Subject: Air gripper for our rental robot cells

Hello,

We rent small robot cells to workshops by the week. We need a 180 degree angular air gripper with two fingers that swing right out of the way, so the robot can approach a part in a straight line. We would take 1,000 a year. Hirers are rough with them: a hand may push a fingertip with 150 N in the direction it swings.

Each finger must turn from parallel to 90 degrees open, and close a few degrees past parallel. At 0.5 MPa we need 0.4 N m on each finger from closed to 10 degrees open, and 0.2 N m anywhere else in the swing. Parts weigh up to 0.09 kg and sit up to 60 mm from the finger's pivot. We run 60 cycles a minute, with under 0.2 s for each opening or closing.

With fingers parallel, and without our jaws and fittings, it must fit within 42 x 26 x 130 mm and weigh no more than 270 g. Air is dry and filtered, 0.3 to 0.7 MPa, from a 5/2 valve through M5 fittings. The cells stand indoors at 5 to 60 C.

It must fit what we own:
- A side plate with two holes 26.5 mm apart, 57 mm from the gripper's base, for M5 screws from the front or M6 from behind.
- An end plate with a 19 mm spigot, 1.2 mm high. Around its centre is a 26 x 13 mm rectangle, with M4 screws at two opposite corners and a 3 mm dowel at a third.
- Jaws held by two M3 screws, 8 mm apart, on each finger.
- Round 4 mm cylinder switches.

Our technicians must be able to change every seal with hand tools. We hope to pay no more than 160 euros each.

Regards,
Fleet purchasing

**Design reasoning**

**Torque where the jaws meet the part**

The brief asks for twice as much torque near closed as in mid swing. That suits a drive whose lever changes along the stroke. One piston on the centre line should move both fingers, so that they stay in step.

I first consider a rack on the rod with a toothed sector on each finger. Its lever is constant. A 17.2 mm stroke over 93.5 degrees gives 17.2 / 1.632 = 10.5 mm, and half the pull of a 16 mm piston at 0.5 MPa is 43 N. That makes 0.45 N m before any friction, too close to 0.4. A longer stroke would raise it, but makes the gripper longer, and the teeth cost money either way.

A roller in a straight cam slot does better. The rollers sit 7 mm from the centre line and the pivots 15 mm. The slot passes 5 mm beside the pivot and leans 20 degrees from the rod when the fingers are parallel. The lever is then 28 mm at parallel, 14.7 mm at 10 degrees open, about 7 mm at its least and 11 mm at 90 degrees. A slot aimed straight at the pivot with the same lean would need 28 mm of stroke instead of 17. The extra 11 mm of cylinder would use most of the length I have left, and the head would have to grow as well.

With 43 N on each finger, the cam gives 1.2 N m at parallel, 0.63 at 10 degrees and 0.31 at its weakest, all before friction. A 12 mm bore would pull only (113 - 28) x 0.5 = 42 N in all, or 0.31 N m per finger at 10 degrees, so it fails. The bore is 16 mm with a 6 mm rod.

**What a hand does to the cam**

The air load isn't the worst one. With the gripper fully closed, 150 N pushing a tip inward at 37 mm meets the roller 10.75 mm along the slot: 150 x 37 / 10.75 = 516 N. This bends the outer prong of the cam fork, which is 4 mm thick and about 3.5 mm wide at its root. With an arm of 5.4 mm the stress is about 340 MPa. Aluminium 6061-T6 would yield, so the fingers are steel.

With the finger wide open, a push in the opening direction meets the roller at 10.49 mm and makes 529 N. The roller's line contact then reaches about 1,480 MPa (529 N on 3.6 mm of length, 2.48 mm radius). Cam and hub are therefore case hardened and ground in 16MnCr5, and the rollers are through-hardened 100Cr6. Both fingers are the same piece, one turned round, which saves a second set of programs and fixtures. Their cam tongues reach 14.5 mm from pivots 15 mm off centre, so they pass with 1 mm between them.

**Holding the head sideways**

When both fingers grip, their side forces cancel in the rod head. When one finger, standing parallel, meets the part alone at 0.7 MPa, it takes the whole 121 N of pull, and the head is pushed aside with 121 / tan 20 = 330 N. The hand on a closed finger does worse: 516 x cos 17.5 = 490 N. The finger slot is open at both ends, so nothing in it can hold the head in that direction.

I put a bronze bush directly under the rollers. A 10 mm stem below the rollers slides in it, with 19 mm engaged at parallel. The 6 mm rod below touches only its seal there, and at the far end a split acetal ring carries the piston. The rod and its forked head are one piece of stainless 420, bought hardened and tempered, so no heat treatment follows to bend it.

The price of a short gripper is that only about 3 mm of stem is still in the bush at 90 degrees open. How that bears a hand's push is still to be worked out; if it's too little, stem and bush must be longer.

**One block, bored from below**

The body is its own cylinder. A separate tube with end plates would add joints, seals and cost, and the price aim rules it out. At 1,000 a year I mill it from 6061-T6 flat bar. A casting would need a tool and would still need the same bores, slot and threads machined.

The bores narrow inward: 19 mm mouth, 17 mm cap seat, 16 mm bore, 14 mm bush seat. The O-rings of bush, piston and cap each reach their bore through a wider space and a 30 degree lead-in. Hard anodising gives the O-ring and the wear ring a surface to run on without a liner. It closes the bores by 0.025 mm, so they are cut that much over size. The walls in front of and behind the bore are 3.5 mm thick.

The small round pieces are turned, and the two bumpers are cut from rubber strip ground to 1.3 mm. Screws, O-rings, roller pins, magnet, wear ring, bonded seal and circlip are bought.

Both air ports sit on one narrow side, 6 mm off the middle, which leaves room for a switch groove there. A second groove runs up the other side. The switches read a ring magnet on the piston, and their leads leave at the base. Each port ends in a 0.5 mm orifice that meters the air out. This replaces adjustable valves, again for price. The lower port opens the fingers and the upper one closes them.

**Putting it together and taking it apart**

The bush goes in from the base with its two seals, and an M3 screw from the back keeps it there. The rod, with its rollers pinned in place, drops in from the head. Each finger slides down its slot onto a roller and gets its pivot pin. An M3 set screw crosses each pin in a flat notch, so the pin needs no press fit. Bumper, piston stack, piston bolt, cap and circlip follow from the base.

For service, the cylinder is first emptied of air. Then the circlip comes out and a screw in the cap's M3 thread draws the cap. With the piston bolt out, the fingers and then the rod come out at the head, and a 5 mm drift through the bush pushes the piston out at the base. For the rod seal, the bush screw is slackened and an 8 mm drift pushes the bush out the same way.

**Check against the brief**

- Swing: 5 degrees past parallel in all and 182 degrees open at nominal sizes, with 1 degree in hand on each finger. At the open end, 0.1 mm at the bumper moves a finger by 0.5 degrees, and a bumper of 1.5 mm would leave no margin. The bumpers are therefore 1.3 mm thick and held to 0.1 mm, as common rubber strip varies by about 0.2. One thickness serves both ends, as the height of the cap sets the closed one. The end angles are to be tested.
- Torque: 0.63 N m at 10 degrees and 0.31 at the weakest point before friction. I estimate 0.45 and 0.23 after it. To be tested, and the mid-swing margin is thin: if it falls short, the bore must be wider.
- Payload: 0.4 N m at 60 mm is 6.7 N per jaw. With friction of 0.2 the two jaws hold 2.7 N, three times the weight of 0.09 kg. Gripper makers ask for about four, and the grip falls with the pressure, to about 1.8 times at 0.3 MPa. The jaws must therefore carry the part in pockets cut to its shape, which means a pair for each shape; their hold is to be tested at 0.3 MPa, and the 0.4 N m in the torque test.
- Speed: I estimate 0.16 s to close and 0.13 s to open, which leaves 0.7 s of each cycle. To be tested. Heavy jaws will need speed controllers.
- Hand load: calculated for the cam as above, with 340 MPa in the prong, where the core of 16MnCr5 yields at about 600. To be worked out for pins, rod and bush, and tested on the whole chain, above all with the fingers wide open.
- Size: 38 x 23 x 116.5 mm within 42 x 26 x 130 mm, met.
- Mass: my working estimate is 225 g. Adding up the pieces gives 167 g for the body with its fixed parts, 44 g for the fingers and 29 g for the piston group, or 240 g. The limit is 270 g. Met either way.
- Plates, jaws, fittings and switches: the holes, register, threads and grooves match. The side holes are 26.5 mm apart at 57 mm, the 19 mm register is 1.5 mm deep, M4 and dowel lie on 26 x 13 mm, the jaws' M3 are 8 mm apart, the ports are M5 and the grooves 4.3 mm wide. The switches slide in at the base, so they go in before the end plate. Switching through the wall is to be tested.
- Air and temperature: nitrile and acetal suit 5 to 60 C, as both serve from about -30 to 100 C. Full travel at 0.3 MPa and tightness at 0.7 MPa are to be tested.
- Seals by hand tools: met for all five, with hex keys, circlip pliers, an M3 screw and drifts. New rollers need a press for their pins.
- Price: not costed. The one-piece body, the identical fingers, the fixed orifices and the bought small parts serve it. The check valve adds to the cost, and the whole must be costed against the 160 euros before release.

Some weak spots remain. The cam doesn't lock, so the grip goes when the pressure goes. Each gripper is therefore sent with a bought pilot-operated check valve to hold it. The valve goes on the arm, in the tube to the upper port, and is opened by the lower port's air. It has a hand vent to empty the cylinder before the circlip comes out. Its holding time is to be tested, and so are the torque and both travel times with it, as its spring takes some of the closing pressure. The slot is open and the rod has no wiper, so dirt can reach the cam and the bush. Wear at 60 cycles a minute is to be tested with workshop dust; if it's too fast, the slot needs a cover. A part gripped off centre shifts the jaws, by my estimate 0.13 mm at 0.7 MPa; the buyer is still to be asked whether the work allows it. The orifices will clog if the air filter is neglected, so it must be checked between hires.

The model that follows doesn't show the check valve, which sits on the arm; the jaws are the buyer's own, and their shaping isn't agreed yet. The gripper isn't released until it and the valve have passed their tests, and no cell may go out without the valve and shaped jaws, because a dropped part could hurt someone.

design.py (build123d, millimetres) builds the pieces and their assembly, and ends with product, the parts list, where each made piece names the folder of its shop programs. Its other words: bodies: what moves as one, the first standing still; joins: how the copies of a body hold; joints: a tree, each at 0 in the pose drawn; flexible: thin and springy; stops: copies that meet at the end of a range; loops: pins that close a linkage; order: each copy with the way it comes from, and how far; show: about six seconds of the product at work; stands: false if it is held, hung or bolted down; mounted: what a wall, door or bench holds; along: threaded on before the wire is fixed; yearly: how many are made in a year; spec: the ratings, loads, sizes and flows of such a product; drives: what moves each axis; tools: tool points with their payload; tolerances: datums, sizes and fits that matter, by piece.

FILE: design.py
"""Slim 180 degree angular pneumatic gripper, 16 mm bore, double acting.

One piston lifts a T-shaped rod head; its two rollers run in the cam slots of the fingers and swing them open.
The head's stem slides in a long bronze bush right under the rollers, and the piston on a wear ring.
"""
import math

from build123d import *


# Body
BODY_W, BODY_T, BODY_H = 38, 23, 92.5
HEAD_T, STEP_Z, STEP_R = 20, 72, 0.5
CORNER = 3  # chamfer at both ends of the head
EDGE = 0.5  # chamfer round the wide faces
LEAD = 0.3  # lead-in at mouths and ends
SLOT_W, SLOT_Z = 9, 66.5
POCKET_W, POCKET_H, POCKET_Z, POCKET_R, POCKET_DEPTH = 20, 10, 81, 1.5, 0.8  # marking pocket
PIVOT_X, PIVOT_Z, PIVOT_D = 15, 79.5, 5  # reamed H7
MOUNT_X, MOUNT_Z, MOUNT_M, MOUNT_CORE = 13.25, 57, 6, 5.1  # M6 through: takes an M6 bolt from behind, and its core passes an M5 from the front
MOUNT_CBORE_D, MOUNT_CBORE_DEPTH = 9.5, 5  # for an ISO 4762 M5 head
LOCK_M, LOCK_DROP, LOCK_TAP, LOCK_DRILL = 3, 3.2, 6.7, 7.5  # set screw that passes under each pivot pin as a cotter
LOCK_Y = -(HEAD_T + SLOT_W) / 4  # middle of the front cheek
SENSOR_MOUTH, SENSOR_TOP = 3.6, 50.5
SENSOR_D, SENSOR_DEPTH = 4.3, 2.8  # C-slot for 4 mm round cylinder switches
SENSOR_X = BODY_W / 2 - SENSOR_DEPTH
BASE_X, BASE_Y, BASE_M, BASE_TAP, BASE_DRILL = 13, 6.5, 4, 8, 10.5  # two M4 on a diagonal of the base
DOWEL_D, DOWEL_DEPTH, DOWEL_CORE, DOWEL_DRILL = 3, 4, 2.8, 5.5  # H7 hole for an ISO 8734 locating pin
PORT_Y, PORT_M, PORT_TAP, PORT_DRILL = 6, 5, 6, 8  # M5 x 0.8 air ports on the left side
PORT_Z = (9, 41.2)  # the lower port opens the fingers, the upper one closes them; no seal slides over either
PASSAGE_D, PASSAGE_DEPTH = 1.5, 11  # from each port to just short of the cylinder
ORIFICE_D, ORIFICE_DEPTH = 0.5, 14.5  # through the last of the wall: it meters the air out, and so sets the speed
PITCH = {3: 0.5, 4: 0.7, 5: 0.8, 6: 1}  # ISO metric coarse
DRILL_POINT = 140

# Cylinder, all of it
BORE_D, BORE_TOP, ROD_D = 16, 42, 6  # leaves a stroke of 17
COAT = 0.025  # the hard anodising closes a bore by this, so mouth, bore and seats are cut that much over size
PLAY, CLOSE_PLAY = 0.04, 0.03  # running and slip fits, taken off the shaft
MOUTH_D, MOUTH_DEPTH = 19, 4.2  # takes the cap's flange, and centres the gripper on a spigot
CAP_SEAT_D, CAP_SEAT_TOP = 17, 9.8  # wider than the piston's seal, which so passes the lower orifice untouched
SEAL_LEAD, SEAL_LEAD_ANGLE = 0.4, 30  # eases each O-ring into its bore
CLIP_Z, CLIP_GROOVE_D, CLIP_GROOVE_W, CLIP_T = 1.5, 20, 1.1, 1  # DIN 472 19 x 1
CLIP_LUG, CLIP_BACK, CLIP_HOLE, CLIP_GAP = 4.1, 2.2, 2, 5
CORD, GROOVE_W, GROOVE_DEPTH = 1.5, 2, 1.2  # the O-rings of rod, bush and cap; the two that stand still are squeezed 20%
BREAK = 0.2  # edges of the small turned pieces

# Rod bush, measured from its underside: it guides the rod head, carries the rod seal, and comes out through the base
BUSH_D, BUSH_L, BUSH_PLAY = 14, 25, 0.02  # its top bears on the underside of the two cheeks
STEM_D, BUSH_FLOOR, ROD_HOLE_D = 10, 4, 6.2  # the stem runs in it; the rod is clear, and only the seal touches that
GLAND_D, GLAND_Z = 8.5, 1  # for an O-ring 6 x 1.5, squeezed 15%; the outer seal lies at the same height
BUSH_SEAL_ID = 11
KEEP_Z, KEEP_W, KEEP_D = 8, 3.2, 12.8  # groove for the screw that keeps the bush in, on the vented side of its seal
KEEP_L, KEEP_TAP, KEEP_DRILL = 4, 6.5, 8  # ISO 4026, from the back of the body

# End cap
CAP_Z = CLIP_Z + CLIP_T
CAP_FLANGE_D, CAP_FLANGE_T, CAP_GROOVE_Z, CAP_PLUG_TOP = 18.9, 1.5, 2.7, 5.9
CAP_NECK_D, CAP_NECK_L, CAP_BUTTON_D, CAP_H = 5.7, 1.4, 6.3, 7.9  # the lower bumper is buttoned on
CAP_SEAL_ID = 14
PULLER_M, PULLER_TAP, PULLER_DRILL = 3, 5, 6  # a screw in this blind thread draws the cap out

# Piston, magnet and holder, measured from the piston's underside
PISTON_D, PISTON_T = 15.7, 5.4  # piston and holder stay clear of the bore: the wear ring carries them
PISTON_GROOVE_D, PISTON_GROOVE_Z, PISTON_GROOVE_W = 12.7, 1.6, 2.6
PISTON_SEAL_ID, PISTON_CORD = 12.5, 2  # O-ring, squeezed 17%
SPIGOT_D, SPIGOT_TOP = 8.8, 9.8
BOLT_M, BOLT_L, BOLT_HEAD_D, BOLT_HEAD_H, BOLT_KEY, BOLT_KEY_DEPTH = 3, 12, 5.5, 3, 2.5, 1.65  # ISO 4762
BOLT_HOLE_D, BOLT_CBORE_D, BOLT_CBORE_DEPTH = 3.2, 6.8, 5.5  # a close hole leaves a land for the seal's lip; the cap's button enters the counterbore
WASHER_ID, WASHER_WEB, WASHER_OD, WASHER_T, WASHER_LIP = 3.05, 4.09, 6.35, 1.22, 0.1  # bonded seal, size 001, under the bolt's head
MAGNET_D, MAGNET_ID, MAGNET_T = 15, 9, 3  # captive with 0.2 of play: the bolt clamps through the spigot, not the magnet
HOLDER_Z, HOLDER_H, HOLDER_SOCKET = 8.6, 5.2, 2.5
HOLDER_RECESS = SPIGOT_TOP - HOLDER_Z
WEAR_SEAT_D, WEAR_SEAT_L = 12.9, 4  # ISO 10766 housing for a 16 bore, between the magnet and the holder's flange
WEAR_WALL, WEAR_W, WEAR_GAP = 1.52, 3.9, 1  # split ring; the air passes through its gap
BUMPER_D, BUMPER_ID, BUMPER_T = 12, 5.5, 1.3  # one for each end of the stroke: stretched onto the rod, and onto the cap

# Fingers, measured from the pivot: x outward, z toward the tip
FINGER_T = SLOT_W - 0.1  # 0.075 of play between the anodised walls
FINGER_IN, FINGER_OUT, FINGER_TIP, HEEL, FINGER_EDGE = -3, 4, 37, 2, 0.4
JAW_M, JAW_FIRST, JAW_PITCH, JAW_SINK_D = 3, 3.5, 8, 3.8  # two M3 through each finger for the user's jaws
HUB_R, BLEND_R, ROOT_R = 4, 3.5, 0.5
TONGUE_T, TONGUE_R, TONGUE_BACK, TONGUE_TOP, TONGUE_CORNER = 4, 14.5, 11, 8, 4.5  # forked cam tongue
PRONG_L, PRONG_BACK, PRONG_R = 12, 10, 1.5  # both prongs widen toward their roots
CAM_W, CAM_OFFSET, CAM_ANGLE = 5, 5, 20  # the slot passes the pivot at this offset and leans this far from the rod
CAM_ROOT, CAM_RELIEF_R = 5.3, 2.6  # the slot's round end, where the grinding wheel runs out
CAM_END, CAM_FLARE = 11.5, 30  # the slot's mouth flares to take the roller
SHUT, OPEN = -2.5, 91.02  # swing of each finger: -5 to 182 degrees between the two, so that 180 is reached with a thick bumper too

# Pivot pins
PIN_D = PIVOT_D - CLOSE_PLAY  # the finger turns on it, greased
PIN_FLAT, NOTCH_R = LOCK_DROP - LOCK_M / 2 - 0.05, 0.5  # the set screw lies in a flat notch, so the pin can neither walk nor turn; one at each end
PIN_CENTRE_D = 1.2
SET_SCREW_L, DOG_D, DOG_L = 6, 2, 1.5  # ISO 4028: its dog point is tightened on the floor of the hole, beyond the pin
SET_SCREW_KEY, SET_SCREW_KEY_DEPTH = 1.5, 1.56
SCREW_POINT = 0.36  # chamfer at the tip of an M3 screw

# Rod with its head, measured from the rollers' centres
ROLLER_X, ROLLER_D, ROLLER_L, ROLLER_BORE = 7, CAM_W - PLAY, 4, 3.04
ROLLER_PIN_D, ROLLER_PIN_L, ROLLER_PIN_LEAD = 3, 8, 0.5  # ISO 8734 m6; the slot walls also keep it in
ROLLER_PIN_HOLE = 2.99  # 3 N6 through both cheeks, 0.006 to 0.018 tight; a shim beside the roller props the fork under the press
YOKE_D, YOKE_T, YOKE_TOP, YOKE_UNDER, YOKE_CHAMFER = 21, 8.7, 3.5, -3, 1
FORK_W, FORK_FLOOR = 4.4, -8.5
STEM_END, ROD_END = -24, -49.75  # 19 of the stem are in the bush where the jaws grip, and 3 when they are wide open
RELIEF_DEPTH, RELIEF_R = 0.13, 0.75  # round run-outs for the grinding wheel
ROD_NOSE, ROD_NOSE_L, ROD_TAP, ROD_DRILL = 0.4, 1.1, 6.5, 8.5  # a 20 degree nose passes the rod seal


def roller_height(swing):
    """The rollers' height above the pivots when each finger stands open by this angle."""
    lean = math.radians(CAM_ANGLE + swing)
    return (CAM_OFFSET - (PIVOT_X - ROLLER_X) * math.cos(lean)) / math.sin(lean)


def on_cam(across, along):
    """A point of the finger: across the cam slot from the pivot, and along it toward its mouth."""
    lean = math.radians(CAM_ANGLE)
    return -across * math.cos(lean) - along * math.sin(lean), across * math.sin(lean) - along * math.cos(lean)


def drill_point(d):
    return d / 2 / math.tan(math.radians(DRILL_POINT / 2))


# Heights in the product, with the fingers parallel
DOWN = round(roller_height(SHUT) - roller_height(0), 2)  # until the piston meets the lower bumper
UP = round(roller_height(OPEN) - roller_height(0), 2)  # until the upper bumper meets the bush
ROLLER_Z = PIVOT_Z + roller_height(0)
STACK_H = HOLDER_Z + HOLDER_H
PISTON_Z = ROLLER_Z + ROD_END + HOLDER_SOCKET - STACK_H
SET_SCREW_X = BODY_W / 2 - LOCK_DRILL + SET_SCREW_L
BUSH_TOP = BORE_TOP + BUSH_L
JAW_Z = (FINGER_TIP - JAW_FIRST, FINGER_TIP - JAW_FIRST - JAW_PITCH)
BASE_HOLES = ((BASE_X, BASE_Y), (-BASE_X, -BASE_Y))
DOWEL_AT = (BASE_X, -BASE_Y)
ON_FLOOR = (Align.CENTER, Align.CENTER, Align.MIN)


def lead_length(rise):
    return rise / math.tan(math.radians(SEAL_LEAD_ANGLE))


def blind_hole(d, depth, core, drilled, flat=False):
    """A tapped or reamed hole with its countersink and the drilled core beyond it, pointing down from z = 0."""
    with BuildPart(mode=Mode.PRIVATE) as hole:
        with BuildSketch(Plane.XZ):
            Polygon((0, 0), (d / 2 + LEAD, 0), (d / 2, -LEAD), (d / 2, -depth), (core / 2, -depth), (core / 2, -drilled), (0, -drilled - (0 if flat else drill_point(core))), align=None)
        revolve(axis=Axis.Z)
    return hole.part


def make_body():
    lock_hole = blind_hole(LOCK_M, LOCK_TAP, LOCK_M - PITCH[LOCK_M], LOCK_DRILL, flat=True)
    keep_hole = blind_hole(LOCK_M, KEEP_TAP, LOCK_M - PITCH[LOCK_M], KEEP_DRILL)
    base_hole = blind_hole(BASE_M, BASE_TAP, BASE_M - PITCH[BASE_M], BASE_DRILL)
    dowel_hole = blind_hole(DOWEL_D, DOWEL_DEPTH, DOWEL_CORE, DOWEL_DRILL)
    port = blind_hole(PORT_M, PORT_TAP, PORT_M - PITCH[PORT_M], PORT_DRILL)
    with BuildPart() as body:
        # Block with the stepped head
        with BuildSketch(Plane.YZ) as side:
            Rectangle(BODY_T, STEP_Z, align=(Align.CENTER, Align.MIN))
            Rectangle(HEAD_T, BODY_H, align=(Align.CENTER, Align.MIN))
            fillet([v for v in side.vertices() if abs(v.Y - STEP_Z) < 0.01 and abs(v.X) < BODY_T / 2 - 0.01], STEP_R)
        extrude(amount=BODY_W / 2, both=True)
        chamfer(body.edges().filter_by(Axis.Y).group_by(Axis.Z)[-1], CORNER)
        chamfer([e for e in body.edges() if abs(e.center().Y) > HEAD_T / 2 - 0.01 and not (abs(e.center().X) < 0.01 and STEP_Z - 0.01 < e.center().Z < STEP_Z + STEP_R + 0.01 and abs(e.center().Y) < BODY_T / 2 - 0.01)], EDGE)

        # Finger slot
        with BuildSketch(Plane.YZ):
            Polygon((-SLOT_W / 2, SLOT_Z), (SLOT_W / 2, SLOT_Z), (SLOT_W / 2, BODY_H - LEAD), (SLOT_W / 2 + LEAD, BODY_H), (-SLOT_W / 2 - LEAD, BODY_H), (-SLOT_W / 2, BODY_H - LEAD), align=None)
        extrude(amount=BODY_W / 2, both=True, mode=Mode.SUBTRACT)

        # Marking pocket
        with BuildSketch(Plane.XZ.offset(HEAD_T / 2)):
            with Locations((0, POCKET_Z)):
                RectangleRounded(POCKET_W, POCKET_H, POCKET_R)
        extrude(amount=-POCKET_DEPTH, mode=Mode.SUBTRACT)
        chamfer(body.edges(Select.LAST).group_by(Axis.Y)[0], LEAD)

        # Cylinder: mouth with the circlip groove, cap seat, bore and bush seat, each narrower than the last
        mouth, seat, bore, bush = (MOUTH_D + COAT) / 2, (CAP_SEAT_D + COAT) / 2, (BORE_D + COAT) / 2, (BUSH_D + COAT) / 2
        with BuildSketch(Plane.XZ):
            Polygon((0, 0), (mouth + LEAD, 0), (mouth, LEAD), (mouth, CLIP_Z), (CLIP_GROOVE_D / 2, CLIP_Z), (CLIP_GROOVE_D / 2, CLIP_Z + CLIP_GROOVE_W),
                    (mouth, CLIP_Z + CLIP_GROOVE_W), (mouth, MOUTH_DEPTH), (seat + SEAL_LEAD, MOUTH_DEPTH), (seat, MOUTH_DEPTH + lead_length(SEAL_LEAD)),
                    (seat, CAP_SEAT_TOP), (bore, CAP_SEAT_TOP + lead_length(seat - bore)), (bore, BORE_TOP),
                    (bush + SEAL_LEAD, BORE_TOP), (bush, BORE_TOP + lead_length(SEAL_LEAD)), (bush, BUSH_TOP), (0, BUSH_TOP), align=None)
        revolve(axis=Axis.Z, mode=Mode.SUBTRACT)

        # Pivot holes, in line through both cheeks
        for way in (1, -1):
            with Locations(*[Plane((x, way * HEAD_T / 2, PIVOT_Z), z_dir=(0, way, 0)) for x in (PIVOT_X, -PIVOT_X)]):
                CounterSinkHole(PIVOT_D / 2, PIVOT_D / 2 + LEAD, HEAD_T / 2, 90)

        # Mounting holes
        mounts = (MOUNT_X, -MOUNT_X)
        with Locations(*[Plane((x, -BODY_T / 2, MOUNT_Z), z_dir=(0, -1, 0)) for x in mounts]):
            CounterSinkHole(MOUNT_CBORE_D / 2, MOUNT_CBORE_D / 2 + LEAD, MOUNT_CBORE_DEPTH, 90)
        with Locations(*[Plane((x, y, MOUNT_Z), z_dir=(0, y, 0)) for x in mounts for y in (MOUNT_CBORE_DEPTH - BODY_T / 2, BODY_T / 2)]):
            CounterSinkHole(MOUNT_M / 2, MOUNT_M / 2 + LEAD, BODY_T / 2, 90)

        # Sensor grooves
        with BuildSketch(Plane.YZ.offset(SENSOR_X)):
            SlotOverall(2 * SENSOR_TOP, SENSOR_MOUTH, rotation=90)
        mouth_cut = extrude(amount=SENSOR_DEPTH, mode=Mode.SUBTRACT)
        with BuildSketch(Plane.XZ):
            Polygon((SENSOR_X, 0), (SENSOR_X + SENSOR_D / 2, 0), (SENSOR_X + SENSOR_D / 2, SENSOR_TOP - SENSOR_MOUTH / 2), (SENSOR_X, SENSOR_TOP - SENSOR_MOUTH / 2 + drill_point(SENSOR_D)), align=None)
        round_cut = revolve(axis=Axis((SENSOR_X, 0, 0), (0, 0, 1)), mode=Mode.SUBTRACT)
        mirror([mouth_cut, round_cut], about=Plane.YZ, mode=Mode.SUBTRACT)

        # Set screw holes
        with Locations(*[Plane((way * BODY_W / 2, LOCK_Y, PIVOT_Z - LOCK_DROP), z_dir=(way, 0, 0)) for way in (1, -1)]):
            add(lock_hole, mode=Mode.SUBTRACT)
        with Locations(Plane((0, BODY_T / 2, BORE_TOP + KEEP_Z), z_dir=(0, 1, 0))):
            add(keep_hole, mode=Mode.SUBTRACT)

        # Air ports
        with Locations(*[Plane((-BODY_W / 2, PORT_Y, z), z_dir=(-1, 0, 0)) for z in PORT_Z]):
            add(port, mode=Mode.SUBTRACT)
            Hole(PASSAGE_D / 2, PASSAGE_DEPTH)
            Hole(ORIFICE_D / 2, ORIFICE_DEPTH)

        # Base holes
        with Locations(*[Plane((x, y, 0), z_dir=(0, 0, -1)) for x, y in BASE_HOLES]):
            add(base_hole, mode=Mode.SUBTRACT)
        with Locations(Plane((*DOWEL_AT, 0), z_dir=(0, 0, -1))):
            add(dowel_hole, mode=Mode.SUBTRACT)
    return body.part


def shank_outline():
    """The finger where it has its full thickness: bar, heel and hub."""
    heel, prong = (FINGER_OUT, -HEEL), on_cam(0, PRONG_L)
    under = heel[0] + (prong[0] - heel[0]) * (HEEL - HUB_R) / (prong[1] - heel[1])  # where the heel's slope meets the hub's underside
    waist = (FINGER_IN, math.sqrt(HUB_R ** 2 - FINGER_IN ** 2))
    with BuildSketch(mode=Mode.PRIVATE) as shank:
        with BuildLine():
            Polyline(waist, (FINGER_IN, FINGER_TIP), (FINGER_OUT, FINGER_TIP), heel, (under, -HUB_R), (0, -HUB_R))
            ThreePointArc((0, -HUB_R), (-HUB_R, 0), waist)
        make_face()
        fillet(shank.vertices().sort_by_distance(waist)[0], BLEND_R)
    return shank.sketch


def finger_outline():
    """The whole finger seen along its pivot, before the cam slot is cut."""
    shoulder, corner = (FINGER_IN, TONGUE_TOP), (-TONGUE_BACK, TONGUE_TOP)
    outer, inner = CAM_OFFSET + CAM_W / 2, CAM_OFFSET - CAM_W / 2
    back_end, fork_end = on_cam(PRONG_BACK, math.sqrt(TONGUE_R ** 2 - PRONG_BACK ** 2)), on_cam(outer, math.sqrt(TONGUE_R ** 2 - outer ** 2))
    with BuildSketch(mode=Mode.PRIVATE) as outline:
        with BuildLine():
            Polyline(fork_end, on_cam(inner, PRONG_L), on_cam(0, PRONG_L), (FINGER_OUT, -HEEL), (FINGER_OUT, FINGER_TIP), (FINGER_IN, FINGER_TIP), shoulder, corner, back_end)
            RadiusArc(back_end, fork_end, -TONGUE_R)
        make_face()
        fillet(outline.vertices().sort_by_distance(shoulder)[0], BLEND_R)
        fillet(outline.vertices().sort_by_distance(corner)[0], TONGUE_CORNER)
        fillet([outline.vertices().sort_by_distance(p)[0] for p in (back_end, on_cam(0, PRONG_L))], PRONG_R)
    return outline.sketch


def make_finger():
    shank, outline = shank_outline(), finger_outline()
    with BuildPart() as finger:
        # Bar and hub
        with BuildSketch(Plane.XZ):
            add(shank)
        extrude(amount=FINGER_T / 2, both=True)
        chamfer(finger.faces().filter_by(Plane.XZ).edges(), FINGER_EDGE)

        # Cam tongue: a plate with rounded roots, trimmed to the outline, and its slot
        Box(3 * TONGUE_R, TONGUE_T, 3 * FINGER_TIP)
        fillet([e for face in finger.faces().filter_by(Plane.XZ) if abs(face.center().Y) < TONGUE_T / 2 + 0.01 for e in face.inner_wires().edges()], ROOT_R)
        with BuildSketch(Plane.XZ):
            add(outline)
        extrude(amount=FINGER_T, both=True, mode=Mode.INTERSECT)
        chamfer(finger.edges().filter_by(Axis.Y).group_by(Axis.Z)[-1], FINGER_EDGE)
        with BuildSketch(Plane.XZ):
            with Locations(on_cam(CAM_OFFSET, CAM_ROOT)):
                Circle(CAM_RELIEF_R)
            flank = [(CAM_W / 2, CAM_ROOT), (CAM_W / 2, CAM_END), (CAM_W / 2 + (TONGUE_R - CAM_END) * math.tan(math.radians(CAM_FLARE)), TONGUE_R)]
            Polygon(*[on_cam(CAM_OFFSET + w, s) for w, s in flank], *[on_cam(CAM_OFFSET - w, s) for w, s in reversed(flank)], align=None)
        extrude(amount=TONGUE_T / 2, both=True, mode=Mode.SUBTRACT)

        # Pivot bore and jaw holes
        with Locations(*[Plane((0, way * FINGER_T / 2, 0), z_dir=(0, way, 0)) for way in (1, -1)]):
            CounterSinkHole(PIVOT_D / 2, PIVOT_D / 2 + LEAD, FINGER_T, 90)
        with Locations(*[Plane((x, 0, z), z_dir=(x, 0, 0)) for x in (FINGER_IN, FINGER_OUT) for z in JAW_Z]):
            CounterSinkHole(JAW_M / 2, JAW_SINK_D / 2, FINGER_OUT - FINGER_IN, 90)
    return finger.part


def make_pivot_pin():
    with BuildPart() as pin:
        Cylinder(PIN_D / 2, HEAD_T)
        chamfer(pin.edges().filter_by(GeomType.CIRCLE), LEAD)
        with BuildSketch(Plane.YZ):
            with Locations((-PIN_FLAT, LOCK_Y), (-PIN_FLAT, -LOCK_Y)):
                RectangleRounded(PIN_D / 2, LOCK_M, NOTCH_R, align=(Align.MAX, Align.CENTER))
        extrude(amount=PIN_D / 2, both=True, mode=Mode.SUBTRACT)
        with Locations(*[Plane((0, 0, way * HEAD_T / 2), z_dir=(0, 0, -way)) for way in (1, -1)]):
            Cone(PIN_CENTRE_D / 2, 0, PIN_CENTRE_D / 2, align=ON_FLOOR, mode=Mode.SUBTRACT)  # centres
    return pin.part


def relief(radius, z):
    """Three points on the run-out under a shoulder at z: on the ground face, at its deepest, and on the shoulder."""
    waist = radius - RELIEF_DEPTH
    return (radius, z - RELIEF_R - math.sqrt(RELIEF_R ** 2 - (RELIEF_R - RELIEF_DEPTH) ** 2)), (waist, z - RELIEF_R), (waist + RELIEF_R, z)


def make_piston_rod():
    hole = blind_hole(BOLT_M, ROD_TAP, BOLT_M - PITCH[BOLT_M], ROD_DRILL)
    rod, stem, yoke = (ROD_D - PLAY) / 2, (STEM_D - CLOSE_PLAY) / 2, YOKE_D / 2
    under_stem, under_yoke = relief(rod, STEM_END), relief(stem, YOKE_UNDER)
    with BuildPart() as piston_rod:
        with BuildSketch(Plane.XZ):
            with BuildLine():
                Polyline(under_yoke[-1], (yoke, YOKE_UNDER), (yoke, YOKE_TOP - YOKE_CHAMFER), (yoke - YOKE_CHAMFER, YOKE_TOP),
                         (0, YOKE_TOP), (0, ROD_END), (rod - ROD_NOSE, ROD_END), (rod, ROD_END + ROD_NOSE_L), under_stem[0])
                ThreePointArc(*under_stem)
                Polyline(under_stem[-1], (stem - LEAD, STEM_END), (stem, STEM_END + LEAD), under_yoke[0])
                ThreePointArc(*under_yoke)
            make_face()
        revolve(axis=Axis.Z)

        # Two flats that pass the finger slot and vent the bush, and the fork for the cam tongues
        with Locations(*[(0, way * (YOKE_T + YOKE_D) / 2, 0) for way in (1, -1)]):
            Box(YOKE_D, YOKE_D, -2 * STEM_END, mode=Mode.SUBTRACT)
        with Locations((0, 0, FORK_FLOOR)):
            Box(YOKE_D + 1, FORK_W, YOKE_TOP - FORK_FLOOR, align=ON_FLOOR, mode=Mode.SUBTRACT)

        # Holes for the roller pins and the piston bolt
        with Locations(*[Plane((x, -YOKE_T / 2, 0), z_dir=(0, -1, 0)) for x in (ROLLER_X, -ROLLER_X)]):
            CounterSinkHole(ROLLER_PIN_HOLE / 2, ROLLER_PIN_HOLE / 2 + LEAD, YOKE_T, 90)
        with Locations(Plane((0, 0, ROD_END), z_dir=(0, 0, -1))):
            add(hole, mode=Mode.SUBTRACT)
    return piston_rod.part


def make_cam_roller():
    with BuildPart() as roller:
        Cylinder(ROLLER_D / 2, ROLLER_L)
        Hole(ROLLER_BORE / 2)
        chamfer(roller.edges().filter_by(GeomType.CIRCLE), BREAK)
    return roller.part


def make_piston():
    with BuildPart() as piston:
        Cylinder(PISTON_D / 2, PISTON_T, align=ON_FLOOR)
        chamfer(piston.edges().filter_by(GeomType.CIRCLE), LEAD)
        Cylinder((SPIGOT_D - PLAY) / 2, SPIGOT_TOP, align=ON_FLOOR)
        chamfer(piston.edges().sort_by(Axis.Z)[-1], LEAD)
        with BuildSketch(Plane.XZ):
            with Locations((PISTON_GROOVE_D / 2, PISTON_GROOVE_Z)):
                Rectangle(PISTON_CORD, PISTON_GROOVE_W, align=Align.MIN)
        revolve(axis=Axis.Z, mode=Mode.SUBTRACT)
        with Locations(Plane(z_dir=(0, 0, -1), origin=(0, 0, 0))):
            CounterBoreHole(BOLT_HOLE_D / 2, BOLT_CBORE_D / 2, BOLT_CBORE_DEPTH)
    return piston.part


def make_magnet_holder():
    with BuildPart() as holder:
        with Locations((0, 0, WEAR_SEAT_L)):
            Cylinder(PISTON_D / 2, HOLDER_H - WEAR_SEAT_L, align=ON_FLOOR)
        chamfer(holder.edges().filter_by(GeomType.CIRCLE), BREAK)
        Cylinder(WEAR_SEAT_D / 2, WEAR_SEAT_L, align=ON_FLOOR)
        chamfer(holder.edges().sort_by(Axis.Z)[0], LEAD)
        with Locations((0, 0, HOLDER_H)):
            CounterSinkHole(ROD_D / 2, ROD_D / 2 + LEAD, HOLDER_SOCKET, 90)  # pilots on the rod
        with Locations(Plane(z_dir=(0, 0, -1), origin=(0, 0, 0))):
            CounterBoreHole(BOLT_HOLE_D / 2, SPIGOT_D / 2, HOLDER_RECESS)  # pilots on the piston
    return holder.part


def make_end_cap():
    puller_hole = blind_hole(PULLER_M, PULLER_TAP, PULLER_M - PITCH[PULLER_M], PULLER_DRILL)
    with BuildPart() as cap:
        Cylinder(CAP_BUTTON_D / 2, CAP_H, align=ON_FLOOR)
        chamfer(cap.edges().sort_by(Axis.Z)[-1], LEAD)
        Cylinder((CAP_SEAT_D - PLAY) / 2, CAP_PLUG_TOP, align=ON_FLOOR)
        chamfer(cap.edges().filter_by(GeomType.CIRCLE).group_by(SortBy.RADIUS)[-1].sort_by(Axis.Z)[-1], LEAD)
        Cylinder(CAP_FLANGE_D / 2, CAP_FLANGE_T, align=ON_FLOOR)
        chamfer(cap.edges().filter_by(GeomType.CIRCLE).group_by(SortBy.RADIUS)[-1], BREAK)

        # Grooves for the seal and the bumper
        with BuildSketch(Plane.XZ):
            with Locations((CAP_SEAT_D / 2 - GROOVE_DEPTH, CAP_GROOVE_Z)):
                Rectangle(CORD, GROOVE_W, align=Align.MIN)
            with Locations((CAP_NECK_D / 2, CAP_PLUG_TOP)):
                Rectangle(CAP_BUTTON_D / 2, CAP_NECK_L, align=Align.MIN)
        revolve(axis=Axis.Z, mode=Mode.SUBTRACT)
        with Locations(Plane(z_dir=(0, 0, -1), origin=(0, 0, 0))):
            add(puller_hole, mode=Mode.SUBTRACT)
    return cap.part


def make_rod_bush():
    with BuildPart() as bush:
        Cylinder((BUSH_D - BUSH_PLAY) / 2, BUSH_L, align=ON_FLOOR)
        chamfer(bush.edges().filter_by(GeomType.CIRCLE), LEAD)
        with Locations((0, 0, BUSH_L)):
            CounterSinkHole(STEM_D / 2, STEM_D / 2 + LEAD, BUSH_L - BUSH_FLOOR, 90)
        with Locations(Plane(z_dir=(0, 0, -1), origin=(0, 0, 0))):
            CounterSinkHole(ROD_HOLE_D / 2, ROD_HOLE_D / 2 + LEAD, BUSH_FLOOR, 90)

        # Grooves for the rod seal, the outer seal and the screw
        with BuildSketch(Plane.XZ):
            with Locations((0, GLAND_Z)):
                Rectangle(GLAND_D / 2, GROOVE_W, align=Align.MIN)
            with Locations((BUSH_D / 2 - GROOVE_DEPTH, GLAND_Z)):
                Rectangle(CORD, GROOVE_W, align=Align.MIN)
            with Locations((KEEP_D / 2, KEEP_Z)):
                Rectangle(BUSH_D - KEEP_D, KEEP_W, align=(Align.MIN, Align.CENTER))
        revolve(axis=Axis.Z, mode=Mode.SUBTRACT)
    return bush.part


def ring(outside, inside, height, edge=0):
    with BuildPart() as plain:
        Cylinder(outside / 2, height, align=ON_FLOOR)
        Hole(inside / 2)
        if edge:
            chamfer(plain.edges().filter_by(GeomType.CIRCLE), edge)
    return plain.part


def make_bumper():
    return ring(BUMPER_D, BUMPER_ID, BUMPER_T)


def make_wear_ring():
    with BuildPart() as band:
        Cylinder(WEAR_SEAT_D / 2 + WEAR_WALL, WEAR_W, align=ON_FLOOR)
        Hole(WEAR_SEAT_D / 2)
        chamfer(band.edges().filter_by(GeomType.CIRCLE), BREAK)
        Box(WEAR_GAP, BORE_D, WEAR_W, align=(Align.CENTER, Align.MIN, Align.MIN), mode=Mode.SUBTRACT)
    return band.part


def make_ring_magnet():
    return ring(MAGNET_D, MAGNET_ID, MAGNET_T, BREAK)


def make_bonded_seal_ring():
    return ring(WASHER_OD, WASHER_WEB, WASHER_T)


def make_bonded_seal_lip():
    inside, web = WASHER_ID / 2, WASHER_WEB / 2 - 0.01
    crest = (inside + web) / 2
    with BuildPart() as lip:
        with BuildSketch(Plane.XZ):
            Polygon((inside, 0.3 * WASHER_T), (crest, -WASHER_LIP), (web, 0), (web, WASHER_T), (crest, WASHER_T + WASHER_LIP), (inside, 0.7 * WASHER_T), align=None)
        revolve(axis=Axis.Z)
    return lip.part


def o_ring(inside, cord):
    with BuildPart() as seal:
        Torus((inside + cord) / 2, cord / 2)
    return seal.part


def make_rod_seal():
    return o_ring(ROD_D, CORD)


def make_bush_seal():
    return o_ring(BUSH_SEAL_ID, CORD)


def make_piston_seal():
    return o_ring(PISTON_SEAL_ID, PISTON_CORD)


def make_cap_seal():
    return o_ring(CAP_SEAL_ID, CORD)


def make_circlip():
    outer = CLIP_GROOVE_D / 2
    reach, across = outer - CLIP_LUG + CLIP_HOLE, CLIP_GAP / 2 + CLIP_HOLE
    turn = math.asin(across / reach)
    with BuildPart() as clip:
        with BuildSketch() as flat:
            Circle(outer + CLIP_BACK)
            with Locations((0, -0.2 * CLIP_BACK)):
                Circle(outer - 0.8 * CLIP_BACK, mode=Mode.SUBTRACT)  # the ring thins toward its lugs
            with Locations(Location((0, 0, 0), (0, 0, math.degrees(turn)))):
                with Locations((-CLIP_GAP / 4, -outer)):
                    Rectangle(2 * CLIP_HOLE + CLIP_GAP / 2, 2 * CLIP_LUG)
            mirror(about=Plane.YZ)
            Circle(outer, mode=Mode.INTERSECT)
            Rectangle(CLIP_GAP, 2 * outer, align=(Align.CENTER, Align.MAX), mode=Mode.SUBTRACT)
            fillet(flat.vertices(), 0.2 * CLIP_BACK)
            with Locations(*[(way * across, -reach * math.cos(turn)) for way in (-1, 1)]):
                Circle(CLIP_HOLE / 2, mode=Mode.SUBTRACT)  # for the pliers
        extrude(amount=CLIP_T)
    return clip.part


def make_roller_pin():
    with BuildPart() as pin:
        with Locations((0, 0, ROLLER_PIN_LEAD)):
            Cylinder(ROLLER_PIN_D / 2, ROLLER_PIN_L - ROLLER_PIN_LEAD, align=ON_FLOOR)
        fillet(pin.edges().sort_by(Axis.Z)[-1], 0.08 * ROLLER_PIN_D)  # the end that is struck
        Cone(ROLLER_PIN_D / 2 - ROLLER_PIN_LEAD * math.tan(math.radians(15)), ROLLER_PIN_D / 2, ROLLER_PIN_LEAD, align=ON_FLOOR)
    return pin.part


def make_piston_bolt():
    with BuildPart() as bolt:
        Cylinder(BOLT_HEAD_D / 2, BOLT_HEAD_H, align=ON_FLOOR)
        chamfer(bolt.edges().sort_by(Axis.Z)[-1], LEAD)
        Cylinder(BOLT_M / 2, BOLT_L, align=(Align.CENTER, Align.CENTER, Align.MAX))
        chamfer(bolt.edges().sort_by(Axis.Z)[0], SCREW_POINT)
        with BuildSketch(Plane.XY.offset(BOLT_HEAD_H)):
            RegularPolygon(BOLT_KEY / 2, 6, major_radius=False)
        extrude(amount=-BOLT_KEY_DEPTH, mode=Mode.SUBTRACT)
    return bolt.part


def headless_screw(length, dog=0):
    with BuildPart() as screw:
        Cylinder(LOCK_M / 2, length - dog, align=(Align.CENTER, Align.CENTER, Align.MAX))
        chamfer(screw.edges().sort_by(Axis.Z)[0], SCREW_POINT)
        if dog:
            Cylinder(DOG_D / 2, length, align=(Align.CENTER, Align.CENTER, Align.MAX))
        with BuildSketch():
            RegularPolygon(SET_SCREW_KEY / 2, 6, major_radius=False)
        extrude(amount=-SET_SCREW_KEY_DEPTH, mode=Mode.SUBTRACT)
    return screw.part


def make_set_screw():
    return headless_screw(SET_SCREW_L, DOG_L)


def make_bush_screw():
    return headless_screw(KEEP_L)

if __name__ == "__main__":
    finger, pivot_pin, set_screw, roller, roller_pin = make_finger(), make_pivot_pin(), make_set_screw(), make_cam_roller(), make_roller_pin()
    bumper = make_bumper()
    washer_z = PISTON_Z + BOLT_CBORE_DEPTH - WASHER_T
    assembly = Compound(children=[
        Location((0, 0, 0)) * make_body(),  # Body-1
        Location((PIVOT_X, 0, PIVOT_Z)) * finger,  # Finger-1
        Location((-PIVOT_X, 0, PIVOT_Z), (0, 0, 180)) * finger,  # Finger-2
        *[Location((way * PIVOT_X, 0, PIVOT_Z), (90, 0, 0)) * pivot_pin for way in (1, -1)],  # Pivot pin
        *[Location((way * SET_SCREW_X, LOCK_Y, PIVOT_Z - LOCK_DROP), (0, way * 90, 0)) * set_screw for way in (1, -1)],  # Set screw, thread lock
        Location((0, 0, ROLLER_Z)) * make_piston_rod(),  # Piston rod-1
        *[Location((way * ROLLER_X, 0, ROLLER_Z), (90, 0, 0)) * roller for way in (1, -1)],  # Cam roller
        *[Location((way * ROLLER_X, ROLLER_PIN_L / 2, ROLLER_Z), (90, 0, 0)) * roller_pin for way in (1, -1)],  # Roller pin
        Location((0, 0, BORE_TOP)) * make_rod_bush(),  # Rod bush-1
        Location((0, 0, BORE_TOP + GLAND_Z + GROOVE_W / 2)) * make_rod_seal(),  # Rod seal-1
        Location((0, 0, BORE_TOP + GLAND_Z + GROOVE_W / 2)) * make_bush_seal(),  # Bush seal-1
        Location((0, KEEP_D / 2 + KEEP_L, BORE_TOP + KEEP_Z), (-90, 0, 0)) * make_bush_screw(),  # Bush screw, thread lock-1
        Location((0, 0, PISTON_Z + STACK_H)) * bumper,  # Bumper-1
        Location((0, 0, CAP_Z + CAP_PLUG_TOP)) * bumper,  # Bumper-2
        Location((0, 0, PISTON_Z + HOLDER_Z + WEAR_SEAT_L - WEAR_W)) * make_wear_ring(),  # Wear ring-1
        Location((0, 0, PISTON_Z + HOLDER_Z)) * make_magnet_holder(),  # Magnet holder-1
        Location((0, 0, PISTON_Z + PISTON_T)) * make_ring_magnet(),  # Ring magnet-1
        Location((0, 0, PISTON_Z)) * make_piston(),  # Piston-1
        Location((0, 0, PISTON_Z + PISTON_GROOVE_Z + PISTON_GROOVE_W / 2)) * make_piston_seal(),  # Piston seal-1
        Location((0, 0, washer_z)) * make_bonded_seal_ring(),  # Bonded seal ring-1
        Location((0, 0, washer_z)) * make_bonded_seal_lip(),  # Bonded seal lip-1
        Location((0, 0, washer_z), (180, 0, 0)) * make_piston_bolt(),  # Piston bolt, thread lock-1
        Location((0, 0, CAP_Z)) * make_end_cap(),  # End cap-1
        Location((0, 0, CAP_Z + CAP_GROOVE_Z + GROOVE_W / 2)) * make_cap_seal(),  # Cap seal-1
        Location((0, 0, CLIP_Z)) * make_circlip(),  # Circlip-1
    ])

FROM_BASE = {"from": [0, 0, -1], "travel": 70}
CAM_WAY = on_cam(0, 1)
CAM_FLANKS = [on_cam(CAM_OFFSET + way * CAM_W / 2, (CAM_ROOT + CAM_END) / 2) for way in (1, -1)]
GRIP_AT = sum(JAW_Z) / 2  # lever from the pivot to the middle of the jaw seat
GRIP = 58  # newtons there at 0.7 MPa, fingers parallel, without friction; twice that on a finger that meets the part alone
GRIP_SWING = 10  # jaws are made to meet the part between shut and this angle
BONDED_SEAL = "bonded seal 001, 3.05 x 6.35 x 1.22, nitrile"

product = {
    "name": "180 degree angular pneumatic gripper, 16 mm bore",
    "yearly": 1000,
    "pieces": {
        "Body": {"folder": "body", "material": "aluminium 6061-T6", "finish": "matt grey anodised aluminium"},
        "Finger": {"folder": "finger", "material": "case-hardening steel 16MnCr5", "finish": "blackened steel"},
        "Pivot pin": {"folder": "pivot_pin", "material": "stainless steel 420", "finish": "ground stainless steel"},
        "Piston rod": {"folder": "piston_rod", "material": "stainless steel 420", "finish": "stainless steel"},
        "Cam roller": {"folder": "cam_roller", "material": "bearing steel 100Cr6", "finish": "ground steel"},
        "Rod bush": {"folder": "rod_bush", "material": "phosphor bronze", "finish": "bronze, brass-coloured"},
        "Piston": {"folder": "piston", "material": "aluminium 6061-T6", "finish": "anodised aluminium"},
        "Magnet holder": {"folder": "magnet_holder", "material": "aluminium 6061-T6", "finish": "anodised aluminium"},
        "End cap": {"folder": "end_cap", "material": "aluminium 6061-T6", "finish": "anodised aluminium"},
        "Bumper": {"folder": "bumper", "material": "rubber NBR", "finish": "black rubber"},
        "Set screw, thread lock": {"bought": "set screw with dog point M3 x 6, ISO 4028, 45H", "material": "alloy steel", "finish": "blackened steel", "grams": 0.22,
                                   "threads": [{"male": True, "d": LOCK_M, "pitch": PITCH[LOCK_M], "from": [0, 0, 0], "to": [0, 0, DOG_L - SET_SCREW_L]}]},
        "Bush screw, thread lock": {"bought": "ISO4026 M3x4", "finish": "blackened steel"},
        "Piston bolt, thread lock": {"bought": "ISO4762 M3x12"},
        "Roller pin": {"bought": "hardened dowel pin 3 m6 x 8, steel, ISO 8734", "material": "hardened steel, 60 HRC", "finish": "ground steel", "grams": 0.44},
        "Wear ring": {"bought": "split piston guide ring 16 x 12.9 x 4, ISO 10766, acetal", "material": "acetal (POM)", "finish": "white plastic", "grams": 0.37},
        "Ring magnet": {"bought": "ring magnet 15 x 9 x 3, magnetised along, resin-bonded neodymium", "material": "resin-bonded neodymium magnet", "finish": "dark grey", "grams": 2},
        "Rod seal": {"bought": "ORING 6x1.5", "material": "rubber NBR", "finish": "black rubber"},
        "Piston seal": {"bought": "ORING 12.5x2", "material": "rubber NBR", "finish": "black rubber"},
        "Bush seal": {"bought": "ORING 11x1.5", "material": "rubber NBR", "finish": "black rubber"},
        "Cap seal": {"bought": "ORING 14x1.5", "material": "rubber NBR", "finish": "black rubber"},
        "Bonded seal ring": {"bought": BONDED_SEAL, "material": "zinc steel", "finish": "zinc steel", "grams": 0.18},
        "Bonded seal lip": {"bought": BONDED_SEAL, "material": "rubber NBR", "finish": "black rubber", "grams": 0.01},
        "Circlip": {"bought": "bore circlip DIN 472 19 x 1, groove 20 x 1.1", "material": "spring steel", "finish": "blackened spring steel", "grams": 0.8, "flexible": True},
    },
    "bodies": {
        "body": ["Body-1"],
        "piston": ["Piston rod-1", "Roller pin-1", "Roller pin-2", "Bumper-1", "Magnet holder-1", "Wear ring-1", "Ring magnet-1", "Piston-1", "Piston seal-1",
                   "Bonded seal ring-1", "Bonded seal lip-1", "Piston bolt, thread lock-1"],
        "right finger": ["Finger-1"],
        "left finger": ["Finger-2"],
        "right roller": ["Cam roller-1"],
        "left roller": ["Cam roller-2"],
    },
    "joins": [["Roller pin-1", "Piston rod-1", "press"], ["Roller pin-2", "Piston rod-1", "press"], ["Bumper-1", "Piston rod-1", "press"]],
    "joints": [
        {"name": "piston", "type": "slide", "on": "body", "moves": "piston", "at": [0, 0, PISTON_Z], "axis": [0, 0, 1], "range": [DOWN, UP]},
        {"name": "right finger", "type": "hinge", "on": "body", "moves": "right finger", "at": [PIVOT_X, 0, PIVOT_Z], "axis": [0, 1, 0], "range": [SHUT, OPEN]},
        {"name": "left finger", "type": "hinge", "on": "body", "moves": "left finger", "at": [-PIVOT_X, 0, PIVOT_Z], "axis": [0, -1, 0], "range": [SHUT, OPEN]},
        {"name": "right roller", "type": "hinge", "on": "piston", "moves": "right roller", "at": [ROLLER_X, 0, ROLLER_Z], "axis": [0, 1, 0]},
        {"name": "left roller", "type": "hinge", "on": "piston", "moves": "left roller", "at": [-ROLLER_X, 0, ROLLER_Z], "axis": [0, -1, 0]},
    ],
    "loops": [{"type": "slot", "between": [f"{side} finger", f"{side} roller"], "at": [way * ROLLER_X, 0, ROLLER_Z], "axis": [0, 1, 0], "along": [way * CAM_WAY[0], 0, CAM_WAY[1]]}
              for side, way in (("right", 1), ("left", -1))],
    # The fingers have no stops of their own: the piston's two end their swing.
    "stops": [{"joint": "piston", "at": DOWN, "between": ["Piston-1", "Bumper-2"]}, {"joint": "piston", "at": UP, "between": ["Bumper-1", "Rod bush-1"]}],
    # Supply: dry air at 0.3 to 0.7 MPa from a 5/2 valve on the arm. The lower port opens the fingers, the upper one closes them.
    # At 0.5 MPa the piston pulls 86 N and pushes 100 N; at 0.7 MPa it pulls 120 N. With the fingers parallel the cam's lever is 28 mm:
    # 1.2 N m on each finger before friction, 0.8 after. The cam doesn't lock: the grip lasts while the pressure stands.
    # A finger that meets the part alone pushes the head aside with 330 N: the bush takes 420 N at 8 MPa, the wear ring 90 N, and the rod is bent to 130 MPa.
    # The orifices let it close in 0.16 s and open in 0.13 s at any pressure; with jaws on, under 0.01 J reaches a bumper.
    # Service: the circlip, a screw in the cap's thread and the piston bolt free the piston; with its screw slackened the bush is pushed out from the head.
    # The gripper has no wiring: the user's switches sit in the side grooves and read the magnet.
    "drives": [{"joint": "piston", "by": ["Body-1", "Piston-1"], "rated": 86, "peak": 120, "speed": 105}],  # closing at 0.5 and 0.7 MPa; its mean speed
    "tools": [{"on": "Finger-1", "at": [PIVOT_X + FINGER_IN, 0, PIVOT_Z + GRIP_AT], "payload_kg": 0.09}],
    "order": [
        {"put": ["Body-1"]},
        {"group": "bush", "steps": [
            {"put": ["Rod bush-1"]},
            {"put": ["Rod seal-1"], "from": [0, 0, -1], "travel": 6},
            {"put": ["Bush seal-1"], "from": [0, 0, -1], "travel": 6}]},
        {"put": ["@bush"], **FROM_BASE},
        {"put": ["Bush screw, thread lock-1"], "from": [0, 1, 0], "travel": 8},
        {"group": "rod", "steps": [
            {"put": ["Piston rod-1"]},
            {"put": ["Cam roller-1", "Cam roller-2"], "from": [0, 0, 1], "travel": 10},
            {"put": ["Roller pin-1", "Roller pin-2"], "from": [0, -1, 0], "travel": 12}]},
        {"put": ["@rod"], "from": [0, 0, 1], "travel": 75},
        {"put": ["Finger-1"], "from": [-CAM_WAY[0], 0, -CAM_WAY[1]], "travel": 32},
        {"put": ["Finger-2"], "from": [CAM_WAY[0], 0, -CAM_WAY[1]], "travel": 32},
        {"put": ["Pivot pin-1", "Pivot pin-2"], "from": [0, -1, 0], "travel": 25},
        {"put": ["Set screw, thread lock-1"], "from": [1, 0, 0], "travel": 10},
        {"put": ["Set screw, thread lock-2"], "from": [-1, 0, 0], "travel": 10},
        {"put": ["Bumper-1"], **FROM_BASE},
        {"group": "piston", "steps": [
            {"put": ["Piston-1"]},
            {"put": ["Piston seal-1"], "from": [0, 0, -1], "travel": 8},
            {"put": ["Ring magnet-1"], "from": [0, 0, 1], "travel": 10},
            {"put": ["Wear ring-1"], "from": [0, 0, 1], "travel": 10},
            {"put": ["Magnet holder-1"], "from": [0, 0, 1], "travel": 10}]},
        {"put": ["@piston"], **FROM_BASE},
        {"put": ["Bonded seal ring-1", "Bonded seal lip-1"], **FROM_BASE},
        {"put": ["Piston bolt, thread lock-1"], **FROM_BASE},
        {"group": "cap", "steps": [
            {"put": ["End cap-1"]},
            {"put": ["Cap seal-1"], "from": [0, 0, 1], "travel": 8},
            {"put": ["Bumper-2"], "from": [0, 0, 1], "travel": 6}]},
        {"put": ["@cap"], "from": [0, 0, -1], "travel": 16},
        {"put": ["Circlip-1"], "from": [0, 0, -1], "travel": 8},
    ],
    "show": [{"move": {"piston": UP}, "seconds": 1.5}, {"move": {"piston": DOWN}, "seconds": 1.5}, {"move": {"piston": UP}, "seconds": 1.5}, {"move": {"piston": 0}, "seconds": 1.5}],
    "stands": False,
    "mounted": ["Body-1"],
    # Sizes before anodising. Least and most play as finished: finger in its slot 0.025 to 0.125, on its pin 0.03 to 0.05; roller in the cam 0.02 to 0.07,
    # on its pin 0.03 to 0.05; stem in the bush 0.03 to 0.055; bush in the body 0.02 to 0.06; cap 0.03 to 0.08; the holder's two pilots 0.02 to 0.065.
    "tolerances": {
        "Body": {"general": "ISO 2768-mK", "datums": [[0, BODY_T / 2, STEP_Z / 2], [(BORE_D + COAT) / 2, 0, BORE_TOP / 2], [0, MOUTH_D / 2 + 1, 0]], "features": [
            {"at": [(BORE_D + COAT) / 2, 0, BORE_TOP / 2], "size": "H7", "ra": 0.2},
            {"at": [(CAP_SEAT_D + COAT) / 2, 0, CAP_Z + CAP_PLUG_TOP], "size": "H8", "ra": 0.8},
            {"at": [(MOUTH_D + COAT) / 2, 0, CAP_Z + CAP_FLANGE_T / 2], "size": "H8"},
            {"at": [(BUSH_D + COAT) / 2, 0, BORE_TOP + BUSH_L / 2], "size": "H7", "position": 0.02, "ra": 0.8},
            {"at": [0, (SLOT_W + BUSH_D) / 4, BUSH_TOP], "place": 0.05},  # this shoulder and the circlip's set the end angles
            {"at": [(MOUTH_D + CLIP_GROOVE_D) / 4, 0, CLIP_Z], "place": 0.05},
            *[{"at": [way * PIVOT_X, LOCK_Y, PIVOT_Z + PIVOT_D / 2], "size": "H7", "position": 0.04} for way in (1, -1)],
            *[{"at": [way * (BODY_W / 2 - 1), LOCK_Y, PIVOT_Z - LOCK_DROP - LOCK_M / 2], "position": 0.06} for way in (1, -1)],
            *[{"at": [0, way * SLOT_W / 2, PIVOT_Z], "place": 0.02} for way in (1, -1)]]},
        "Finger": {"general": "ISO 2768-mK", "datums": [[0, FINGER_T / 2, FINGER_TIP / 2], [0, 0, PIVOT_D / 2], [FINGER_IN, 0, FINGER_TIP / 2]], "features": [
            {"at": [0, 0, PIVOT_D / 2], "size": "H7", "ra": 0.4},
            {"at": [0, -FINGER_T / 2, FINGER_TIP / 2], "place": 0.01, "ra": 0.4},
            *[{"at": [x, 0, z], "place": 0.01, "ra": 0.4} for x, z in CAM_FLANKS],  # from the pivot: both fingers close on one centre within 0.1 degree
            *[{"at": [-TONGUE_BACK + 2, way * TONGUE_T / 2, 0], "place": 0.04} for way in (1, -1)]]},
        "Pivot pin": {"general": "ISO 2768-fK", "features": [
            {"at": [PIN_D / 2, 0, 0], "size": "h6", "ra": 0.4},
            *[{"at": [0, -PIN_FLAT, way * LOCK_Y], "place": 0.03} for way in (1, -1)]]},
        "Cam roller": {"general": "ISO 2768-fK", "features": [
            {"at": [ROLLER_D / 2, 0, 0], "size": "h6", "ra": 0.2},
            {"at": [ROLLER_BORE / 2, 0, 0], "size": "H7", "position": 0.01, "ra": 0.4}]},
        "Piston rod": {"general": "ISO 2768-fK", "datums": [[ROD_D / 2 - 2 * ROD_NOSE, 0, ROD_END], [(STEM_D - CLOSE_PLAY) / 2, 0, (STEM_END + FORK_FLOOR) / 2], [ROLLER_X, YOKE_T / 2, YOKE_TOP - 1]], "features": [
            {"at": [(STEM_D - CLOSE_PLAY) / 2, 0, (STEM_END + FORK_FLOOR) / 2], "size": "h6", "ra": 0.4},
            {"at": [(ROD_D - PLAY) / 2, 0, (ROD_END + STEM_END) / 2], "size": "h7", "position": 0.02, "ra": 0.2},
            *[{"at": [way * ROLLER_X, y, ROLLER_PIN_HOLE / 2], "size": "H6", "position": 0.04} for way in (1, -1) for y in (1 - YOKE_T / 2, YOKE_T / 2 - 1)],
            *[{"at": [0, way * y / 2, 0], "place": 0.04} for way in (1, -1) for y in (FORK_W, YOKE_T)]]},
        "Rod bush": {"general": "ISO 2768-fK", "datums": [[(BUSH_D + STEM_D) / 4, 0, BUSH_L], [(BUSH_D - BUSH_PLAY) / 2, 0, BUSH_L - 3]], "features": [
            *[{"at": [(BUSH_D - BUSH_PLAY) / 2, 0, z], "size": "h7"} for z in (GLAND_Z - LEAD, BUSH_FLOOR + 1, BUSH_L - 3)],
            {"at": [STEM_D / 2, 0, BUSH_L - 3], "size": "H7", "position": 0.02, "ra": 0.8},
            {"at": [ROD_HOLE_D / 2, 0, GLAND_Z + GROOVE_W + LEAD], "size": "H9", "position": 0.04},
            {"at": [GLAND_D / 2, 0, GLAND_Z + GROOVE_W / 2], "size": "H8", "ra": 0.8},
            {"at": [BUSH_D / 2 - GROOVE_DEPTH, 0, GLAND_Z + GROOVE_W / 2], "size": "h9", "ra": 1.6},
            {"at": [(BUSH_D + ROD_HOLE_D) / 4, 0, 0], "place": 0.05}]},
        "Magnet holder": {"general": "ISO 2768-fK", "features": [
            {"at": [ROD_D / 2, 0, HOLDER_H - HOLDER_SOCKET / 2], "size": "H7"},
            {"at": [SPIGOT_D / 2, 0, HOLDER_RECESS / 2], "size": "H7", "position": 0.03},
            {"at": [WEAR_SEAT_D / 2, 0, WEAR_SEAT_L / 2], "size": "h8", "position": 0.03},
            {"at": [PISTON_D / 2, 0, (WEAR_SEAT_L + HOLDER_H) / 2], "size": "h9"}]},
        "Piston": {"general": "ISO 2768-fK", "features": [
            {"at": [(SPIGOT_D - PLAY) / 2, 0, HOLDER_Z], "size": "h7"},
            *[{"at": [PISTON_D / 2, 0, z], "size": "h9"} for z in (PISTON_GROOVE_Z / 2, PISTON_T - 2 * LEAD)],
            {"at": [PISTON_GROOVE_D / 2, 0, PISTON_GROOVE_Z + PISTON_GROOVE_W / 2], "size": "h9", "ra": 0.8}]},
        "Bumper": {"general": "ISO 2768-mK", "features": [
            {"at": [(BUMPER_D + BUMPER_ID) / 4, 0, BUMPER_T], "place": 0.1}]},  # half a degree of each finger at the open end
        "End cap": {"general": "ISO 2768-fK", "features": [
            *[{"at": [(CAP_SEAT_D - PLAY) / 2, 0, z], "size": "h7"} for z in ((CAP_FLANGE_T + CAP_GROOVE_Z) / 2, CAP_PLUG_TOP - 2 * LEAD)],
            {"at": [CAP_FLANGE_D / 2, 0, CAP_FLANGE_T / 2], "size": "h9"},
            {"at": [CAP_SEAT_D / 2 - GROOVE_DEPTH, 0, CAP_GROOVE_Z + GROOVE_W / 2], "size": "h9", "ra": 1.6}]},
    },
    "spec": {
        "grams": 225,
        "size": [BODY_W, BODY_T, PIVOT_Z + FINGER_TIP],
        "celsius": [5, 60],
        "mates": [["Body-1", "M5"], ["Body-1", "M6"], ["Body-1", "M4"], ["Finger-1", "M3"]],
        "flows": [{"of": "air", "bar": 7, "in": [1 - BODY_W / 2, PORT_Y, z], "out": [-BORE_D / 2 + 1, 0, z], "bore": ORIFICE_D - 0.1} for z in PORT_Z],
        "loads": [{"in": "Body-1", "bar": 7},
                  *[{"on": finger, "newtons": GRIP, "way": [way, 0, 0], "at": [way * (PIVOT_X + FINGER_IN), 0, PIVOT_Z + GRIP_AT]} for finger, way in (("Finger-1", 1), ("Finger-2", -1))],
                  {"on": "Finger-1", "newtons": 2 * GRIP, "way": [1, 0, 0], "at": [PIVOT_X + FINGER_IN, 0, PIVOT_Z + GRIP_AT]}],
        # Both fingers loaded, so each has half of the 86 N: the rated 0.4 N m where the jaws grip, and 0.2 N m at the cam's weakest, in mid swing
        "work": [{"drive": "piston", "by": "fluid", "out": f"{side} finger", "travel": end - SHUT, "newtons": moment, "rated": 43}
                 for side in ("right", "left") for end, moment in ((GRIP_SWING, 400), (OPEN, 200))],
    },
}
